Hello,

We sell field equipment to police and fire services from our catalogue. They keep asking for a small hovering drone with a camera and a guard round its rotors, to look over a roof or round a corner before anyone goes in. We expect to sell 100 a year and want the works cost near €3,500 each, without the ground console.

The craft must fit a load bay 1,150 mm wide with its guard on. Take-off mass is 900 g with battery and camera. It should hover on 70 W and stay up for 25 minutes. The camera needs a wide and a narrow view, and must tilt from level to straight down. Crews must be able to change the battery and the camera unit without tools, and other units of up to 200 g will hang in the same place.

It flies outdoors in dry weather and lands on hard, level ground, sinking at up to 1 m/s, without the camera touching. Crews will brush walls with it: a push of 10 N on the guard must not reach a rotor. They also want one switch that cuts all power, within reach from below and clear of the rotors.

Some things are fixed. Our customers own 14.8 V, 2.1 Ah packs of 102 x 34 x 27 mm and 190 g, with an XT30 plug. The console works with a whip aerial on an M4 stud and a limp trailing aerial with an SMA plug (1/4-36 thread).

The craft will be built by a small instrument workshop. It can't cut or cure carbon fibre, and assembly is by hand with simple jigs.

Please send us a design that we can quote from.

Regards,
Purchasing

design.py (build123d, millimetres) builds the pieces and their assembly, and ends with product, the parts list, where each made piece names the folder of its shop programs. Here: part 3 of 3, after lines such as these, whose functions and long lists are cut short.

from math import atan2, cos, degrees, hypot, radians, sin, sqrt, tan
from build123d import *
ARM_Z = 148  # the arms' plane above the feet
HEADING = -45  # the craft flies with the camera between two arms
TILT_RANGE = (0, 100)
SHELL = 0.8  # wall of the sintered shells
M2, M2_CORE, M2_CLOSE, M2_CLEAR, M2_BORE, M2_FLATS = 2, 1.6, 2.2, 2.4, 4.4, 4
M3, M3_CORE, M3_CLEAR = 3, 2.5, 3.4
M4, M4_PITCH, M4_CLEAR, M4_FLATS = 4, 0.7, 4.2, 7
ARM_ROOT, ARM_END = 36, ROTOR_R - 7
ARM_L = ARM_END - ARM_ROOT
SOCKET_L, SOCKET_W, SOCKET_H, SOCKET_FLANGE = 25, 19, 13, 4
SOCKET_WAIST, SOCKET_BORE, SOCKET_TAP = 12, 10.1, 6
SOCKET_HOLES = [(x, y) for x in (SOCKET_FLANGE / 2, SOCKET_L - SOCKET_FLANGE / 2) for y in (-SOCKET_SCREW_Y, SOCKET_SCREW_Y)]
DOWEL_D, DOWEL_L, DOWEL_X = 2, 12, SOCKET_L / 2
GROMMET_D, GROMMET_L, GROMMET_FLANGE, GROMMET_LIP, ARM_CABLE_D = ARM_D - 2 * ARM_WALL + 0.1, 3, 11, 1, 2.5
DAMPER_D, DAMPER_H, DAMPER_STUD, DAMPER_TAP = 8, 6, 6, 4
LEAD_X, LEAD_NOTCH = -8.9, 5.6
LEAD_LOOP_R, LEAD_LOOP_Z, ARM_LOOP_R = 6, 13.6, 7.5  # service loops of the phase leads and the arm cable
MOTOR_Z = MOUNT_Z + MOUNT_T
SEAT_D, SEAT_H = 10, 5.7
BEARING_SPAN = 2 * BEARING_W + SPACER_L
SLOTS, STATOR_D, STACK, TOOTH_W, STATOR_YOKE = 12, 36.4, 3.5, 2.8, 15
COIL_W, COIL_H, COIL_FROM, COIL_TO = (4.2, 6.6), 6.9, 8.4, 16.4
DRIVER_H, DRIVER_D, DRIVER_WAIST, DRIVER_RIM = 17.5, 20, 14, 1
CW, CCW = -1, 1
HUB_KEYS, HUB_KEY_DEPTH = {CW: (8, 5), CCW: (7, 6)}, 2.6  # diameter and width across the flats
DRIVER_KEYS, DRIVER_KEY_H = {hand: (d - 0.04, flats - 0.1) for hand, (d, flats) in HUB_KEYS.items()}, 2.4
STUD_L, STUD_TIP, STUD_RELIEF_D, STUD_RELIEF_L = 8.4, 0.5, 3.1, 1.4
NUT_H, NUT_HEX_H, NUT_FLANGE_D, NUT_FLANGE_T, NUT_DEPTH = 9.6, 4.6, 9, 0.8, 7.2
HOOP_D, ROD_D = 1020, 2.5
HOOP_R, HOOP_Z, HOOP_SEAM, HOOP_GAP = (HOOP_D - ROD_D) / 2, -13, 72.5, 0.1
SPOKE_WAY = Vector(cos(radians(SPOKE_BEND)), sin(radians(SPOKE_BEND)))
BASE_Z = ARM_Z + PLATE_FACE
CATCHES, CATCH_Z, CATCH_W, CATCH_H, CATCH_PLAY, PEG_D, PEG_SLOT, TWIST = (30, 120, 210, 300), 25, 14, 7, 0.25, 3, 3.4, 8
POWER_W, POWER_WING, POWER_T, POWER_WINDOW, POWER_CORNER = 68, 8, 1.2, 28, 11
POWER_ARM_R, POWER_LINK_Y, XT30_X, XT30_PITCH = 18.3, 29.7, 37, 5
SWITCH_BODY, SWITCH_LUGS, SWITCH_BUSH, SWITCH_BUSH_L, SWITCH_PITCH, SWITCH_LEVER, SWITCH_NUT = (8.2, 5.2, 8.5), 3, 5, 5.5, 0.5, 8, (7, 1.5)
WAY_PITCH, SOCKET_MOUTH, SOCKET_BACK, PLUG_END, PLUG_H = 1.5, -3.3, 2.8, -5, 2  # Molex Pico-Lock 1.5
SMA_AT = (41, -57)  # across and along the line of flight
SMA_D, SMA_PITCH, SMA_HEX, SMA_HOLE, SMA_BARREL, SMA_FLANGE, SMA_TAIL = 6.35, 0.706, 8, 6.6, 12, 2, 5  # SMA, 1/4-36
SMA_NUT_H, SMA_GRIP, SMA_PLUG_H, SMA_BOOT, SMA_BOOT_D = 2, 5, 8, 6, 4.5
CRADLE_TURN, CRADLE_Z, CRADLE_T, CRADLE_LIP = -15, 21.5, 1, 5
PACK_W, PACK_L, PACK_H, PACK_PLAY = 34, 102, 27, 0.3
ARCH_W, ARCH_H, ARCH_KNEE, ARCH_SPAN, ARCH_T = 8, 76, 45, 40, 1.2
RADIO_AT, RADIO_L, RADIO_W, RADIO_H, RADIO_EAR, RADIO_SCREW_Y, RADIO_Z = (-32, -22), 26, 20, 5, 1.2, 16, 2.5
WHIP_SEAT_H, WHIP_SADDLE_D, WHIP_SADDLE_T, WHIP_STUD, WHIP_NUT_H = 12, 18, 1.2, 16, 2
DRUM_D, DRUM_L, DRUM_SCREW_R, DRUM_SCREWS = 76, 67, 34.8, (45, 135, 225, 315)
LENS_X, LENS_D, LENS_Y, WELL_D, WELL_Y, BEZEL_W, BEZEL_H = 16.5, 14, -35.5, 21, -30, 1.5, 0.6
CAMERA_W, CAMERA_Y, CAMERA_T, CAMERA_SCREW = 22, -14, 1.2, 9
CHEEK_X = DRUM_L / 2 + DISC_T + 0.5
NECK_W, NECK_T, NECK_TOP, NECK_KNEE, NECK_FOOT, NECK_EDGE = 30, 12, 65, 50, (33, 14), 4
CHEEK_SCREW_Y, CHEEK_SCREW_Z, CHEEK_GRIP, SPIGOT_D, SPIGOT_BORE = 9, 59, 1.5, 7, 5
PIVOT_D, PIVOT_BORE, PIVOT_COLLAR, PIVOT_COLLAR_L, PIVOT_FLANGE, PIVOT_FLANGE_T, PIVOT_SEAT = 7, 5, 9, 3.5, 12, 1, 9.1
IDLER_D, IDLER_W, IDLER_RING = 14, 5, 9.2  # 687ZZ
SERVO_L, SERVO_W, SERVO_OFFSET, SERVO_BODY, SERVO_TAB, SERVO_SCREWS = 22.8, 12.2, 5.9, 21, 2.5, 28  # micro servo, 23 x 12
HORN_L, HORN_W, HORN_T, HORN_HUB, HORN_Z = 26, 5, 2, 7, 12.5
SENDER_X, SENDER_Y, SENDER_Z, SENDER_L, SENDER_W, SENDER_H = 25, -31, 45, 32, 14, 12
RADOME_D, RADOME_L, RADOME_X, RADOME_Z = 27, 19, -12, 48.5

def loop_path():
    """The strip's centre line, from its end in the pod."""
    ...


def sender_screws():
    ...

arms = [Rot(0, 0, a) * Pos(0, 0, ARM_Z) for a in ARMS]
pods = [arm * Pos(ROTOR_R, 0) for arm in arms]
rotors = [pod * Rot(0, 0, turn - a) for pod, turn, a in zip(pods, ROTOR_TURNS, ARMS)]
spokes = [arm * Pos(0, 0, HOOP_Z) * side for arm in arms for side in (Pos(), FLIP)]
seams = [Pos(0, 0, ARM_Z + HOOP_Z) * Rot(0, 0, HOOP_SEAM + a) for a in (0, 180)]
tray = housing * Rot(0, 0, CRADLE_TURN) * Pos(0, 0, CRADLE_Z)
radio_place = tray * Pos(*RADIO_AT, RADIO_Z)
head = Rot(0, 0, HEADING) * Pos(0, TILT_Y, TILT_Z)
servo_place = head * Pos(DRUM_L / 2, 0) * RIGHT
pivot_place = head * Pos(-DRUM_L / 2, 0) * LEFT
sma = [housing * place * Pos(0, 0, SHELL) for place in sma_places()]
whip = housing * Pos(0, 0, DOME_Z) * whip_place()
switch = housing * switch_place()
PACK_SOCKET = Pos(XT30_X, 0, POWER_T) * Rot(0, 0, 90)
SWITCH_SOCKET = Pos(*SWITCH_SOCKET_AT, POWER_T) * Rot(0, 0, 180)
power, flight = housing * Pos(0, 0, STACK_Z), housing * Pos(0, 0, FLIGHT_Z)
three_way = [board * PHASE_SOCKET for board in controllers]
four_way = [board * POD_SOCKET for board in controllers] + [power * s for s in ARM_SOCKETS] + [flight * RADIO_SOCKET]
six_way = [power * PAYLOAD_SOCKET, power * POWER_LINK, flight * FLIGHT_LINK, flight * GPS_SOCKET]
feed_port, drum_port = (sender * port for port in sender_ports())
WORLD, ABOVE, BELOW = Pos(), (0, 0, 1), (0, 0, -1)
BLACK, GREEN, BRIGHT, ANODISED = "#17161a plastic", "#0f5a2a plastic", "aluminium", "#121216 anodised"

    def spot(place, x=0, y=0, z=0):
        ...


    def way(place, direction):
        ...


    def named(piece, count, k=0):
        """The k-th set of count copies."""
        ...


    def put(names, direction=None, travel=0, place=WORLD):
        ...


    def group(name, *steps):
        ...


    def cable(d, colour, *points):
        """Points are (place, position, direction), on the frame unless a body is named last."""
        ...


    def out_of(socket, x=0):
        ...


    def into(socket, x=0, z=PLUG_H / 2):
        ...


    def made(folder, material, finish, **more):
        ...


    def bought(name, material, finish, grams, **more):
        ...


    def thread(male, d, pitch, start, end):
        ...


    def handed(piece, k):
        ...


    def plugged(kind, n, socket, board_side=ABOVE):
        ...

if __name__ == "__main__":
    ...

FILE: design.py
    def arm_steps(k):
        """Socket, clamp and cup are bonded in a flat jig, which levels the cup's posts with the socket's face.
        The service loops let the phase plug be mated while the controller hangs 30 under the sleeve, and the arm's plug while the head is 30 over the cup."""
        n, arm, spin = k + 1, arms[k], rotors[k]
        bearing = lambda i: [f"Bearing outer ring-{2 * k + i}", f"Bearing inner ring-{2 * k + i}"]
        return [
            group(f"bell {n}", put(f"Bell-{n}"), put(f"Magnet ring-{n}", BELOW, 9)),
            # No press goes through the balls. The upper bearing goes on the bare shaft by its inner ring, and into the base by its outer ring.
            # The lower one is pressed by both rings at once, with collar and lip on a stepped anvil; the bell comes last, with the anvil under the shaft's end.
            group(f"spindle {n}", put(f"Motor shaft-{n}"), put(bearing(2), BELOW, 14)),
            group(f"motor {n}", put(f"Motor base-{n}"), put(f"@spindle {n}", BELOW, 33), put(f"Bearing spacer-{n}", BELOW, 10), put(bearing(1), BELOW, 7),
                  put(f"Shaft clip-{n}", (-1, 0, 0), 6, spin), put([f"Stator-{n}", f"Winding-{n}"], ABOVE, 30), put(f"@bell {n}", ABOVE, 28),
                  put(f"Motor plate-{n}", BELOW, 5), put(named("Motor screw", 4, k), BELOW, 6)),
            group(f"controller {n}", put(f"Controller board-{n}"), *plugged("Phase", n, three_way[k]), *plugged("Four-way", n, four_way[k], BELOW)),
            group(f"head {n}", put(f"@motor {n}"), put(f"Pod sleeve-{n}", BELOW, 16), put(named("Upper post sleeve", 3, k), BELOW, 10), put(f"@controller {n}", BELOW, 30)),
            group(f"clamp {n}", put(f"Spoke clamp-{n}"), put(f"Grip nut-{n}", ABOVE, 3)),
            group(f"cup {n}", put(f"Pod cup-{n}"), put(named("Lower post sleeve", 3, k), ABOVE, 9), put(f"Grip nut-{n + 4}", ABOVE, 20)),
            group(f"arm {n}", put(f"Arm-{n}"), put(f"@clamp {n}", (1, 0, 0), 110, arm), put(f"Arm socket-{n}", (-1, 0, 0), 26, arm),
                  put(f"Dowel-{n}", (0, 1, 0), 13, arm), put(f"Grommet-{n}", (-1, 0, 0), 5, arm),
                  put(f"@cup {n}", (1, 0, 0), 22, arm), put(f"@head {n}", ABOVE, 30), put(named("Pod screw", 3, k), BELOW, 30),
                  put(handed("Rotor driver", k), ABOVE, 18), put(f"Set screw-{n}", (0, 1, 0), 7, spin)),
            put(f"@arm {n}", ABOVE, 10)]

    def threaded(n, angle):
        """A connector is slid on from the nearer end of its hoop half, and bonded at its stop on the guard's flat jig."""
        return {**put(f"Hoop connector-{n}", ABOVE, 6), "turn": {"at": [0, 0, ARM_Z + HOOP_Z], "axis": [0, 0, 1], "angle": angle}}

    def loop_steps(k):
        n, tail = k + 1, tuple(loop_path() % 1)
        tab = [{"put": ["Marker tab-1"], "from": ABOVE, "travel": 17}] if k == 1 else []
        return [group(f"shoe {n}", put(f"Loop shoe-{n}"), put(named("Shoe sleeve", 2, k), BELOW, 4)),
                group(f"loop {n}", put(f"Landing loop-{n}"), put(f"@shoe {n}", tail, 11, arms[k]), *tab),
                put(f"@loop {n}", BELOW, 12), put(named("Shoe screw", 2, k), BELOW, 9)]

    def phase_lead(k, i, colour):
        pod, y, r = pods[k], i * WAY_PITCH, LEAD_LOOP_R + i * WAY_PITCH
        return cable(1.2, colour, (pod, (LEAD_X, y, MOTOR_Z + SEAT_H + (STACK - COIL_H) / 2 - 0.2), BELOW), (pod, (LEAD_X, y, LEAD_LOOP_Z + 3.8), BELOW),
                     (pod, (LEAD_X + 3.8, y, LEAD_LOOP_Z), (1, 0, 0)), (pod, (8, r, LEAD_LOOP_Z), (1, 0, 0)), (pod, (8 + r, 0, LEAD_LOOP_Z - 0.6), (0, -1, 0)),
                     (pod, (8, -r, LEAD_LOOP_Z - 1.2), (-1, 0, 0)), (pod, (-6, -y, LEAD_LOOP_Z - 2.8), (-1, 0, -0.2)), into(three_way[k], -y))

    def arm_cable(k):
        arm, pod, r = arms[k], pods[k], ARM_LOOP_R
        return cable(ARM_CABLE_D, "black", out_of(four_way[4 + k]), (arm, (4.3, 0, 6.5), BELOW), (arm, (13.3, 0, UNDER_DOWEL), (1, 0, 0)),
                     *[(arm, (ARM_ROOT + x, 0, z), (1, 0, 0)) for x, z in ((-GROMMET_LIP, 0), (GROMMET_L, 0), (DOWEL_X + 2, UNDER_DOWEL), (ARM_L - 1, 0))],
                     (pod, (3.5, 0, -1), (1, 0, 0)), (pod, (3.5 + r, r, 0), (0, 1, 0.15)), (pod, (3.5, 2 * r, 1.8), (-1, 0, 0.15)), (pod, (3.5 - r, r, 3.8), (0, -1, 0.15)),
                     (pod, (3.5, 0, 5.7), (1, 0, 0.1)), into(four_way[k], z=1.3))

    def whip_lead():
        """Two loose turns let the dome be laid beside the open housing."""
        turns = [(tray * Pos(-49, 16, 40 - 3.5 * k) * Rot(0, 0, 90 - 90 * k), (13, 0, 0), (0, -1, -0.17)) for k in range(9)]
        return cable(1.2, "black", (whip, (0, 0, -WHIP_STUD), BELOW), (tray, (-64, 14, 44), (0.1, 1, -0.3)), *turns,
                     (tray, (-32, 14, 9), (0, -1, -0.1)), (tray, (-47, -4, 7), (-0.6, -1, -0.1)), (radio_place, (RADIO_SIDE, 9, 3), (1, 0, 0)))

    def drum_cable(d, colour, y, *end):
        pivot_end = -DRUM_L / 2 - PIVOT_COLLAR_L - IDLER_W
        return cable(d, colour, out_of(drum_port, -y), (head, (8, SENDER_Y - y, CHEEK_SCREW_Z + 1), (-1, 0, 0.2)), (head, (1 - y, -22, CHEEK_SCREW_Z), (0, 1, -0.1)),
                     (head, (1 - y, -9, CHEEK_SCREW_Z), (0, 1, 0)), (head, (-8, -y, CHEEK_SCREW_Z), (-1, 0, 0)), (head, (-CHEEK_X - 1, -y, CHEEK_SCREW_Z), (-1, 0, 0)),
                     (head, (-CHEEK_X - 7, -y, CHEEK_SCREW_Z - 6), BELOW), (head, (-CHEEK_X - 7, -y, 32), BELOW), (head, (pivot_end - 9, -y, 7), BELOW),
                     (head, (pivot_end - 2, -y, 0), (1, 0, 0)), (head, (-DRUM_L / 2 + 3, -y, 0), (1, 0, 0), "drum"), *[(head, *p, "drum") for p in end])

    def pack_lead(side, colour):
        x, top = side * XT30_PITCH / 2, CRADLE_T + PACK_H - 8
        return cable(2.4, colour, (tray, (8 + x, -PACK_L / 2, top), (0, -1, 0)), (tray, (20, -PACK_L / 2 - 12 + x, top), (1, 0, 0)),
                     (tray, (35 - x, -PACK_L / 2 + 4, top), (0, 1, 0)), (tray, (35 - x, -10, top + side * 1.5), (0, 1, 0)), (power * PACK_SOCKET, (-x, 0, 17), BELOW))

    RADIO_SIDE, SMA_END = -(RADIO_W - 1) / 2, SMA_FLANGE + SMA_TAIL
    CAMERA_BACK, UNDER_DOWEL = CAMERA_Y + CAMERA_T + 2, -2.5
    flight_line = Rot(0, 0, HEADING) * Pos(-SMA_AT[0], SMA_AT[1])
    TRAIL = [(0, 0, BASE_Z + SHELL - SMA_BARREL - SMA_PLUG_H + SMA_GRIP - SMA_BOOT), (-1, 0, 65), (-20, 0, -9), (-37, 0, -37), (-46, 0, -49), (-92, 0, -100)]
    TRAIL_WAY = (-3, 0, -4)
    sma_female = [thread(False, SMA_D, SMA_PITCH, (0, 0, SMA_GRIP), (0, 0, 0))]
    MOTOR_KIT, BEARING = "frameless brushless motor kit 36 x 3.5, 12 slots 14 poles, 14.8 V 50 W, 300 rpm/V", "ball bearing 693ZZ 3x8x4"
    SERVO, CAMERA, WHIP = "metal-geared micro servo 5 V 0.2 N m", "1/3 inch board camera 5 V 0.5 W with M12 lens, one of 2.8 mm and one of 12 mm", "panel whip aerial 35 MHz with M4 stud and coaxial lead"
    CARBON, CARBON_BLACK = "carbon fibre", "#121216 plastic"

    product = {
        "name": "Reconnaissance quadcopter with guard hoop",
        "yearly": 100,
        "pieces": {
            "Hub plate": made("hub_plate", "phenolic laminate", BLACK),
            "Arm socket": made("arm_socket", "aluminium 6061-T6", ANODISED, threads=[
                thread(False, M2, 0.4, (x, y, side * SOCKET_H / 2), (x, y, side * (SOCKET_H / 2 - SOCKET_TAP))) for x, y in SOCKET_HOLES for side in (-1, 1)]),
            "Pod cup": made("pod_cup", "PA12", "#221d24 plastic"),
            "Pod sleeve": made("pod_sleeve", "PA12", "#221d24 plastic"),
            "Lower post sleeve": made("lower_post_sleeve", "aluminium 6061-T6", BRIGHT),
            "Upper post sleeve": made("upper_post_sleeve", "aluminium 6061-T6", BRIGHT),
            "Controller board": made("controller_board", "FR4", "green plastic"),
            "Motor plate": made("motor_plate", "aluminium 6061-T6", BRIGHT),
            "Motor base": made("motor_base", "aluminium 6061-T6", BRIGHT),
            "Bearing spacer": made("bearing_spacer", "aluminium 6061-T6", BRIGHT),
            "Bell": made("bell", "aluminium 6061-T6", BRIGHT),
            "Motor shaft": made("motor_shaft", "stainless steel 420", "stainless steel"),
            **{f"Rotor driver {hand}": made(f"rotor_driver_{hand.lower()}", "aluminium 6061-T6", ANODISED, threads=[
                thread(True, M4, M4_PITCH, (0, 0, DRIVER_H + DRIVER_KEY_H + STUD_RELIEF_L), (0, 0, DRIVER_H + DRIVER_KEY_H + STUD_L))]) for hand in ("CW", "CCW")},
            "Spoke clamp": made("spoke_clamp", "PA12", BLACK),
            "Clamp plate": made("clamp_plate", "aluminium 6061-T6", ANODISED),
            "Keeper plate": made("keeper_plate", "aluminium 6061-T6", BRIGHT),
            "Hoop connector": made("hoop_connector", "PA12", BLACK),
            "Ferrule": made("ferrule", "aluminium 6061-T6", BRIGHT),
            "Loop shoe": made("loop_shoe", "PA12", BLACK),
            "Shoe sleeve": made("shoe_sleeve", "aluminium 6061-T6", BRIGHT),
            "Marker tab": made("marker_tab", "PA12", BLACK),
            "Housing base": made("housing_base", "PA12", BLACK),
            "Dome": made("dome", "PC", GREEN),
            "Dome catch": made("dome_catch", "PA12", GREEN),
            "Whip seat": made("whip_seat", "PA12", BLACK),
            "Power board": made("power_board", "FR4", "green plastic"),
            "Flight board": made("flight_board", "FR4", "green plastic"),
            "Cradle": made("cradle", "PA12", "grey plastic"),
            "Coupling": made("coupling", "PA12", BLACK),
            "Bridge": made("bridge", "PA12", BLACK),
            "Servo cheek": made("servo_cheek", "PA12", BLACK),
            "Pivot cheek": made("pivot_cheek", "PA12", BLACK),
            "Drum front": made("drum_front", "PA12", BLACK),
            "Drum rear": made("drum_rear", "PA12", BLACK),
            "Servo disc": made("servo_disc", "phenolic laminate", "#a9a48c plastic"),
            "Pivot disc": made("pivot_disc", "phenolic laminate", "#a9a48c plastic"),
            "Pivot": made("pivot", "aluminium 6061-T6", BRIGHT),
            **{name: {"bought": "ISO4762 M2x6", "finish": "blackened steel"} for name in ("Upper hub screw", "Lower hub screw", "Transmitter screw", "Horn screw")},
            **{name: {"bought": "ISO4762 M2x8", "finish": "blackened steel"} for name in ("Shoe screw", "Grip screw", "Servo screw")},
            **{name: {"bought": "ISO10511 M2"} for name in ("Grip nut", "Servo nut")},
            **{name: {"bought": "TAPPING 2.2x6.5", "finish": "blackened steel"} for name in ("Base screw", "Cradle screw", "Module screw", "Cheek screw", "Drum screw", "Camera screw")},
            "Pod screw": {"bought": "ISO4762 M2x20"},
            "Motor screw": {"bought": "ISO7380 M3x5"},
            "Damper screw": {"bought": "ISO7380 M3x4"},
            "Set screw": {"bought": "ISO4026 M3x5"},
            "Whip nut": {"bought": "ISO4035 M4"},
            "Dowel": {"bought": "ISO2338 2x12"},
            "Insert": {"bought": "INSERT M3x4"},
            "Shaft clip": {"bought": "DIN6799 2.3"},
            "Idler outer ring": {"bought": "BEARING 687"},
            "Idler inner ring": {"bought": "BEARING 687"},
            # Carbon tube, rod, bows and propellers come finished from their makers.
            "Arm": bought("woven carbon tube 10 x 8, cut to length, drilled and notched", CARBON, CARBON_BLACK, 10.5),
            "Spoke": bought("pultruded carbon rod 2.5, cut to 346", CARBON, CARBON_BLACK, 2.6, flexible=True),
            "Hoop half": bought("pultruded carbon rod 2.5, cut to 1597", CARBON, CARBON_BLACK, 12.2, flexible=True),
            "Landing loop": bought("carbon landing bow 7 x 1.2", CARBON, CARBON_BLACK, 4.7),
            **{f"Rotor {name}": bought(f"foam-cored carbon propeller 14.5 x 6, {name}, balanced, keyed hub {HUB_KEYS[hand][0]} x {HUB_KEYS[hand][1]}", CARBON, CARBON_BLACK, 14)
               for name, hand in (("CW", CW), ("CCW", CCW))},
            "Rotor nut": bought("self-locking domed flange nut M4", "aluminium 7075-T6", BRIGHT, 0.7, threads=[thread(False, M4, M4_PITCH, (0, 0, 0), (0, 0, NUT_DEPTH))]),
            "Cable bush": bought("nylon tube 5 x 4, cut to length", "PA12", "white plastic", 0.08),
            "Bearing outer ring": bought(BEARING, "bearing steel 100Cr6", "steel", 0.55),
            "Bearing inner ring": bought(BEARING, "bearing steel 100Cr6", "steel", 0.25),
            "Stator": bought(MOTOR_KIT, "electrical steel M270-35A", "steel", 13.5),
            "Winding": bought(MOTOR_KIT, "copper", "copper", 8),
            "Magnet ring": bought(MOTOR_KIT, "steel", "steel", 10.5),
            "Isolator": bought("hollow silicone damping ball 10 x 8 for 5 holes, 0.4 N/mm", "silicone", "black rubber", 0.36),
            "Safety cord": bought("flat braided polyester cord 2 x 0.8", "fabric", "black fabric", 0.2),
            "Main switch": bought("sub-miniature toggle switch 20 V 0.4 VA with M5 bush", "PA6", "nickel", 1.6, threads=[thread(True, SWITCH_BUSH, SWITCH_PITCH, (0, 0, 0), (0, 0, -SWITCH_BUSH_L))]),
            "Switch nut": bought("panel nut M5 x 0.5", "brass", "nickel", 0.3, threads=[thread(False, SWITCH_BUSH, SWITCH_PITCH, (0, 0, 0), (0, 0, SWITCH_NUT[1]))]),
            "Grommet": bought("split cable grommet for an 8 hole and a 2.5 cable", "rubber EPDM", "black rubber", 0.3),
            "Damper": bought("rubber damper 8 x 6, M3 stud and socket", "rubber NR", "black rubber", 1, threads=[
                thread(True, M3, 0.5, (0, 0, 0), (0, 0, -DAMPER_STUD)), thread(False, M3, 0.5, (0, 0, DAMPER_H), (0, 0, DAMPER_H - DAMPER_TAP))]),
            **{f"{name} {part}": bought(f"Molex Pico-Lock 1.5 {part}, {ways} ways, 3.5 A", "PA6", colour, 0.04 * ways)
               for name, ways in (("Two-way", 2), ("Phase", 3), ("Four-way", 4), ("Six-way", 6)) for part, colour in (("socket", "black plastic"), ("plug", "white plastic"))},
            "Pack socket": bought("XT30 board socket 15 A", "PA6", "yellow plastic", 0.9),
            "Pack plug": bought("XT30 plug 15 A", "PA6", "yellow plastic", 1),
            "Battery": bought("lithium-polymer battery 14.8 V 2100 mAh with protection board and thermistor", "PP", "#3a56a0 plastic", 190),
            "Strap": bought("hook-and-loop strap 12 wide", "fabric", "black fabric", 1),
            "Satellite receiver": bought("GPS receiver and compass module 5 V 0.2 W", "FR4", "#c9b68a plastic", 10),
            "Radio": bought("command and telemetry radio module 5 V 0.5 W", "steel", "nickel", 7),
            "Aerial socket": bought("SMA bulkhead socket on coaxial lead", "brass", "nickel", 2, threads=[thread(True, SMA_D, SMA_PITCH, (0, 0, 0), (0, 0, -SMA_BARREL))]),
            "Aerial nut": bought("SMA nut 1/4-36", "brass", "nickel", 0.4, threads=[thread(False, SMA_D, SMA_PITCH, (0, 0, SMA_NUT_H), (0, 0, 0))]),
            "Aerial plug": bought("SMA plug", "brass", "nickel", 2, threads=sma_female),  # the second only caps the spare port
            "Whip base": bought(WHIP, "brass", "nickel", 2.5, threads=[thread(True, M4, M4_PITCH, (0, 0, 0), (0, 0, -WHIP_STUD))]),
            "Whip": bought(WHIP, "spring steel", "#4a4a55 plastic", 2.5),
            "Video transmitter": bought("video transmitter module 7 to 24 V 1.5 W with 5 V 1.5 A output, camera switch and servo port", "aluminium 6061-T6", "#4d484e paint", 12, threads=[
                thread(True, SMA_D, SMA_PITCH, (-SENDER_L / 2, 0, RADOME_Z - SENDER_Z - 1), (RADOME_X + RADOME_L / 2 + 3 - SENDER_X, 0, RADOME_Z - SENDER_Z - 1)),
                *[thread(False, M2, 0.4, (x - SENDER_X, SENDER_W / 2, 0), (x - SENDER_X, SENDER_W / 2 - 6, 0)) for x, z in sender_screws()]]),

            "Video aerial": bought("capped video aerial with SMA plug", "ABS", "#d9920f plastic", 5, threads=[thread(False, SMA_D, SMA_PITCH, (0, 0, -SMA_GRIP), (0, 0, 0))]),
            "Camera": bought(CAMERA, "ABS", "black plastic", 6.5),
            "Lens": bought(CAMERA, "glass", "#262a3a plastic", 0.2),
            "Servo": bought(SERVO, "ABS", "#30303c plastic", 12.6),
            "Servo horn": bought(SERVO, "PA6", "white plastic", 0.8, threads=[thread(False, M2, 0.4, (0, 0, HORN_Z), (0, 0, HORN_Z - 6))]),  # with the steel output shaft
        },
        "bodies": {
            "frame": ["Hub plate-1"],
            **{f"rotor {k + 1}": [handed("Rotor", k), handed("Rotor driver", k), *named("Bearing inner ring", 2, k), *[f"{piece}-{k + 1}" for piece in (
                "Bell", "Magnet ring", "Motor shaft", "Shaft clip", "Set screw", "Rotor nut")]] for k in range(4)},
            "drum": ["Drum front-1", "Drum rear-1", "Servo disc-1", "Pivot disc-1", "Pivot-1", "Cable bush-1", "Idler inner ring-1", "Servo-1", *named("Drum screw", 8),
                     *named("Camera", 2), *named("Lens", 2), *named("Camera screw", 4), *named("Servo screw", 2), *named("Servo nut", 2)],
        },
        # Each hoop half has one ferrule bonded on and plugs into the other's: with the grip plates off, the guard comes away in two halves.
        "joins": [
            *[[f"{a}-{n}", f"{b}-{n}", how] for n in (1, 2, 3, 4) for a, b, how in (
                ("Arm socket", "Arm", "glue"), ("Dowel", "Arm socket", "press"), ("Grommet", "Arm", "press"), ("Pod cup", "Arm", "glue"), ("Spoke clamp", "Arm", "glue"),
                ("Stator", "Motor base", "glue"), ("Magnet ring", "Bell", "glue"), ("Motor shaft", "Bell", "press"),
                ("Loop shoe", "Landing loop", "glue"), ("Pod cup", "Landing loop", "glue"), ("Grip nut", "Spoke clamp", "glue"),
                ("Phase socket", "Controller board", "solder"), ("Four-way socket", "Controller board", "solder"))],
            *[[f"{a}-{i + 1}", f"{b}-{i // 2 + 1}", "press"] for i in range(8) for a, b in (("Bearing outer ring", "Motor base"), ("Bearing inner ring", "Motor shaft"), ("Shoe sleeve", "Loop shoe"))],
            *[[f"Grip nut-{n + 4}", f"Pod cup-{n}", "glue"] for n in (1, 2, 3, 4)],
            *[[f"{a}-{i + 1}", f"{b}-{i // 3 + 1}", "glue"] for i in range(12) for a, b in (("Lower post sleeve", "Pod cup"), ("Upper post sleeve", "Pod sleeve"))],
            *[[isolator, plate, "press"] for isolator in named("Isolator", 4) for plate in ("Hub plate-1", "Coupling-1")],
            *[[f"Spoke-{i + 1}", f"Hoop connector-{i + 1}", "glue"] for i in range(8)],
            *[[f"Hoop connector-{n}", f"Hoop half-{half}", "glue"] for half, some in ((1, (3, 4, 5, 6)), (2, (7, 8, 1, 2))) for n in some],
            *[[f"Ferrule-{n}", f"Hoop half-{n}", "glue"] for n in (1, 2)],
            *[[catch, other, how] for catch in named("Dome catch", 4) for other, how in (("Dome-1", "glue"), ("Housing base-1", "snap"))],
            *[[insert, "Housing base-1", "press"] for insert in named("Insert", 4)],
            *[[socket, "Power board-1", "solder"] for socket in (*named("Four-way socket", 4, 1), *named("Six-way socket", 2), "Two-way socket-1", "Pack socket-1")],
            *[[socket, "Flight board-1", "solder"] for socket in ("Four-way socket-9", *named("Six-way socket", 2, 1))],
            *[[f"{kind} plug-{n + 1}", f"{kind} socket-{n + 1}", "press"] for kind, count in (("Two-way", 1), ("Phase", 4), ("Four-way", 9), ("Six-way", 4), ("Pack", 1)) for n in range(count)],
            *[[f"Six-way plug-{n}", "Video transmitter-1", "press"] for n in (5, 6)],
            *[[f"Lens-{n}", f"Camera-{n}", "glue"] for n in (1, 2)],
            ["Whip seat-1", "Dome-1", "glue"], ["Whip-1", "Whip base-1", "crimp"], ["Marker tab-1", "Landing loop-2", "glue"], ["Strap-1", "Cradle-1", "tie"], ["Safety cord-1", "Coupling-1", "tie"], ["Bridge-1", "Coupling-1", "snap"],
            ["Pivot-1", "Pivot disc-1", "glue"], ["Cable bush-1", "Pivot-1", "glue"],
            ["Idler inner ring-1", "Pivot-1", "press"], ["Idler outer ring-1", "Pivot cheek-1", "glue"],
        ],
        "joints": [
            *[{"name": f"rotor {k + 1}", "type": "hinge", "on": "frame", "moves": f"rotor {k + 1}", "at": spot(pod, z=MOTOR_Z + BEARING_SPAN / 2), "axis": [0, 0, 1]} for k, pod in enumerate(pods)],
            {"name": "tilt", "type": "hinge", "on": "frame", "moves": "drum", "at": spot(head), "axis": way(head, (1, 0, 0)), "range": list(TILT_RANGE)},
        ],
        # Rotors, 0.032 N m an ampere: hover at 2100 rpm, 2.4 N, 0.044 N m and 1.4 A; full thrust at 3000 rpm, 4.8 N and 0.09 N m; limited to 3.4 A.
        # Tilt: the drum is near balance, and the stop peg meets the pivot disc 2 degrees past each end of the range.
        "drives": [
            *[{"joint": f"rotor {n}", "by": [f"Stator-{n}", f"Magnet ring-{n}"], "rated": 0.07, "peak": 0.11, "speed": 18000, "brake": False} for n in (1, 2, 3, 4)],
            {"joint": "tilt", "by": ["Servo horn-1", "Servo-1"], "rated": 0.08, "peak": 0.18, "speed": 60, "brake": False},
        ],
        "tools": [{"on": "Coupling-1", "at": spot(head, z=NECK_TOP), "payload_kg": 0.2}],
        "balances": True,
        # Supply rails
        #   14.8 V, about 4.5 A in hover and 14 A at most: pack, XT30 plug, 20 A fuse, two switching transistors, and a 3.5 A fuse for each arm cable.
        #   14.8 V, 0.4 A, fused at 1 A: power board, payload cable, video transmitter.
        #   5 V, 0.3 A: step-down converter on the power board; flight board, radio and receiver only.
        #   5 V, 0.9 A at most: the video transmitter's own converter; cameras and servo.
        #   3.3 V, 0.1 A: regulator on the flight board; processor, gyros, accelerometers, barometer.
        # Rotor motors: three half bridges on each controller board, by three phase leads; commanded over the two-wire bus, which goes to the arms only.
        #   Each controller reads its bridge's current by a shunt and amplifier, holds it to 3.4 A, and opens the bridge when the rotor stalls.
        # Tilt servo and its potentiometer: a pulse line from the flight board through 4.7 kohm, by link, payload and drum cables.
        # Cameras: the switch in the video transmitter, set by the same pulses. Receiver and radio: serial ports of the flight board. Compass: its sensor bus.
        # Stop: the main switch, reached from under the rotors, closes to cut every rail, so that a broken lead doesn't stop the flight.
        #   A resistor of 10 kohm across its lugs lets the power board detect a broken lead, and refuse to start the rotors.
        #   The console's motor cut comes by radio, and each controller opens its bridges when the bus falls silent.
        "cables": [
            *[arm_cable(k) for k in range(4)],
            *[phase_lead(k, i, colour) for k in range(4) for i, colour in ((-1, "red"), (0, "yellow"), (1, "black"))],
            *[cable(0.9, colour, out_of(power * SWITCH_SOCKET, side * WAY_PITCH / 2), (power, (39 - side, 31, 9), (0.5, 0.4, 1)),
                    (switch, (side * 1.25 - 4, side, SWITCH_BODY[2] + SWITCH_LUGS + 6 + side), (1, 0, 0)), (switch, (side * 1.25, 0, SWITCH_BODY[2] + SWITCH_LUGS), BELOW))
              for side, colour in ((-1, "red"), (1, "white"))],
            pack_lead(1, "red"), pack_lead(-1, "black"),
            cable(1, "grey", out_of(six_way[1]), (power, (0, POWER_LINK_Y + 8.5, POWER_T + 4.5), ABOVE), into(six_way[2])),
            cable(1.6, "grey", out_of(six_way[3]), (tray, (-35, 3, 1), (0, 0.3, 1)), (tray, (-27, 9.5, 35), ABOVE), (tray, (-22, 9.5, ARCH_H - 14), (0.2, 0, 1)),
                  (tray, (-6, 9.5, ARCH_H - 1), (1, 0, 0))),
            cable(1.4, "grey", out_of(four_way[8]), (tray, (-42, -20, -6.5), (-1, 0, 0)), (tray, (-47.5, -20, -0.5), ABOVE), (radio_place, (RADIO_SIDE, 2, 3), (1, 0, 0))),
            whip_lead(),
            cable(1.2, "black", (radio_place, (RADIO_SIDE, -5, 3), (-1, 0, 0)), (tray, (-55, -28, 4), (-1, 0, -0.4)), (sma[0], (0, 0, SMA_END), BELOW)),
            cable(1.2, "black", (radio_place, (RADIO_SIDE, -10, 3), (-1, 0, 0)), (tray, (-48, -39, 5), (0, -1, 0)), (tray, (-30, -59, 2), (1, -0.5, 0)),
                  (tray, (-3, -68, -2), (1, -0.2, -0.2)), (sma[1], (0, 0, SMA_END), BELOW)),
            cable(2, "black", out_of(six_way[0]), (head, (0, -12.3, 92), BELOW), (head, (0, -12.3, 74.7), BELOW), (head, (0, -19, 68), (0, -1, 0)),
                  (head, (12, SENDER_Y, 68), (1, 0, 0)), (head, (20.3, SENDER_Y, 68.4), (1, 0, 0)), into(feed_port)),
            drum_cable(1.4, "grey", 1.2, ((-LENS_X - 3, CAMERA_BACK, 0), (0, -1, 0))),
            *[drum_cable(0.75, colour, -y, ((-8, 7 + y, 6), (1, 0, 0)), ((DRUM_L / 2 - SERVO_BODY, 1 + y, 0), (1, 0, 0)))
              for y, colour in ((-0.05, "brown"), (0.72, "red"), (1.5, "orange"))],
            cable(1.6, "grey", (head, (-LENS_X + 4, CAMERA_BACK, 4), (0, 1, 0), "drum"), (head, (0, -4, 8), (1, 0, 0), "drum"), (head, (LENS_X - 6, CAMERA_BACK - 1, 4), (1, -1, 0), "drum")),
            cable(2.6, "grey", (flight_line, TRAIL[0], BELOW), (flight_line, TRAIL[1], (-0.1, 0, -1)), (flight_line, TRAIL[2], (-0.5, 0, -1)), (flight_line, TRAIL[3], TRAIL_WAY)),
            cable(4, "black", (flight_line, TRAIL[3], TRAIL_WAY), (flight_line, TRAIL[4], TRAIL_WAY)),
            cable(1, "grey", (flight_line, TRAIL[4], TRAIL_WAY), (flight_line, TRAIL[5], (-1, 0, -1))),
        ],
        "order": [
            put("Hub plate-1"), put(named("Isolator", 4), BELOW, 4),
            *[step for k in range(4) for step in arm_steps(k)],
            put(named("Lower hub screw", 8), BELOW, 7),
            group("base", put("Housing base-1"), put(named("Insert", 4), ABOVE, 5), put(named("Aerial socket", 2), ABOVE, 14), put(named("Aerial nut", 2), BELOW, 12),
                  put("Main switch-1", ABOVE, 15), put("Switch nut-1", BELOW, 14), put("Hub plate-2", BELOW, 5), put(named("Base screw", 4), BELOW, 8)),
            put("@base", ABOVE, 15), put(named("Upper hub screw", 16), ABOVE, 8),
            group("power", put("Power board-1"), *[step for k in range(4, 8) for step in plugged("Four-way", k + 1, four_way[k])],
                  *plugged("Six-way", 1, six_way[0], BELOW), *plugged("Six-way", 2, six_way[1]), *plugged("Two-way", 1, power * SWITCH_SOCKET), put("Pack socket-1", ABOVE, 5)),
            put("@power", ABOVE, 30), put(named("Damper", 4), ABOVE, 8),
            group("flight", put("Flight board-1"), *plugged("Four-way", 9, four_way[8]), *plugged("Six-way", 3, six_way[2]), *plugged("Six-way", 4, six_way[3])),
            put("@flight", ABOVE, 20), put(named("Damper screw", 4), ABOVE, 6),
            group("cradle", put("Cradle-1"), put(["Satellite receiver-1", "Radio-1"], ABOVE, 5), put(named("Module screw", 4), ABOVE, 7)),
            put("@cradle", ABOVE, 15), put(named("Cradle screw", 4), ABOVE, 8),
            put("Coupling-1", BELOW, 10), {"put": ["Safety cord-1"], "in_place": "tied"},
            *[group(f"hoop {half}", put(f"Hoop half-{half}"), *[threaded(n, angle) for n, angle in zip(some, (-96, 61, -34, -6))],
                    put(f"Ferrule-{half}", (0, -1, 0), 12, seams[half - 1]), *[put(f"Spoke-{n}", tuple(-SPOKE_WAY), 16, spokes[n - 1]) for n in some])
              for half, some in ((1, (6, 5, 3, 4)), (2, (2, 1, 7, 8)))],
            group("guard", put("@hoop 1"), put("@hoop 2", (0, -1, 0), 12, seams[0])),
            put("@guard", BELOW, 20), put([*named("Clamp plate", 4), *named("Keeper plate", 4)], BELOW, 5), put(named("Grip screw", 8), BELOW, 9),
            *[step for k in range(4) for step in loop_steps(k)],
            group("servo side", put("Servo disc-1"), put(["Servo-1"], BELOW, 10, servo_place), put(named("Servo screw", 2), ABOVE, 9, servo_place),
                  put(named("Servo nut", 2), BELOW, 20, servo_place), put("Servo horn-1", ABOVE, 8, servo_place)),
            # The idler is pressed on by its inner ring while the pivot's flange lies on the anvil; it later slides into its bonded seat in the cheek.
            group("pivot side", put("Pivot disc-1"), put("Pivot-1", BELOW, 10, pivot_place), put(["Idler outer ring-1", "Idler inner ring-1"], ABOVE, 8, pivot_place),
                  put("Cable bush-1", BELOW, 12, pivot_place)),
            group("drum", put("Drum front-1"), *[put([f"Camera-{n}", f"Lens-{n}"], (0, 1, 0), 36, head) for n in (1, 2)], put(named("Camera screw", 4), (0, 1, 0), 8, head),
                  put("Drum rear-1", (0, 1, 0), 5, head), put("@servo side", ABOVE, 23, servo_place), put(named("Drum screw", 4), ABOVE, 7, servo_place),
                  put("@pivot side", ABOVE, 5, pivot_place), put(named("Drum screw", 4, 1), ABOVE, 7, pivot_place)),
            group("camera unit", put("Bridge-1"), put("Video transmitter-1", (0, -1, 0), 10, head), put(named("Transmitter screw", 2), (0, 1, 0), 45, head),
                  put("Video aerial-1", (-1, 0, 0), 7, head),
                  put("Pivot cheek-1", ABOVE, 5, pivot_place), put(named("Cheek screw", 2, 1), ABOVE, 16, pivot_place),
                  put("@drum", ABOVE, 12, servo_place), put("Servo cheek-1", ABOVE, 15, servo_place), put([*named("Cheek screw", 2), "Horn screw-1"], ABOVE, 16, servo_place),
                  put("Six-way plug-6", ABOVE, 6)),
            put("@camera unit", (0, -1, 0), 70, head), put("Six-way plug-5", ABOVE, 5),
            put(named("Aerial plug", 2), BELOW, 7),
            *[put(handed("Rotor", k), ABOVE, 15) for k in range(4)], put(named("Rotor nut", 4), ABOVE, 8),
            # The pack is plugged in and the dome shut with the main switch off.
            {"put": ["Battery-1"], "path": [[0, 0, 8], [110 * v for v in way(tray, (0, 1, 0))]]}, {"put": ["Strap-1"], "in_place": "tied"}, put("Pack plug-1", ABOVE, 8),
            group("dome", put("Dome-1"), *[put(f"Dome catch-{n + 1}", (-1, 0, 0), 5, Rot(0, 0, a)) for n, a in enumerate(CATCHES)],
                  put("Whip seat-1", BELOW, 12, whip), put(["Whip base-1", "Whip-1"], ABOVE, 20, whip), put("Whip nut-1", BELOW, 6, whip)),
            {**put("@dome", ABOVE, 90), "turn": {"at": [0, 0, BASE_Z], "axis": [0, 0, 1], "angle": TWIST}},
        ],
        "show": [{"move": {**{f"rotor {n}": turns * 360 * (-1) ** n for n in (1, 2, 3, 4)}, "tilt": tilt}, "seconds": seconds, "steady": True}
                 for turns, tilt, seconds in ((2, 0, 1), (6, 45, 1.5), (10, TILT_RANGE[1], 1.5), (15, 0, 2))],
        "spec": {"size": [HOOP_D, HOOP_D, None], "grams": 900, "volts": 14.8, "watts": 70, "run_hours": 0.42},
    }
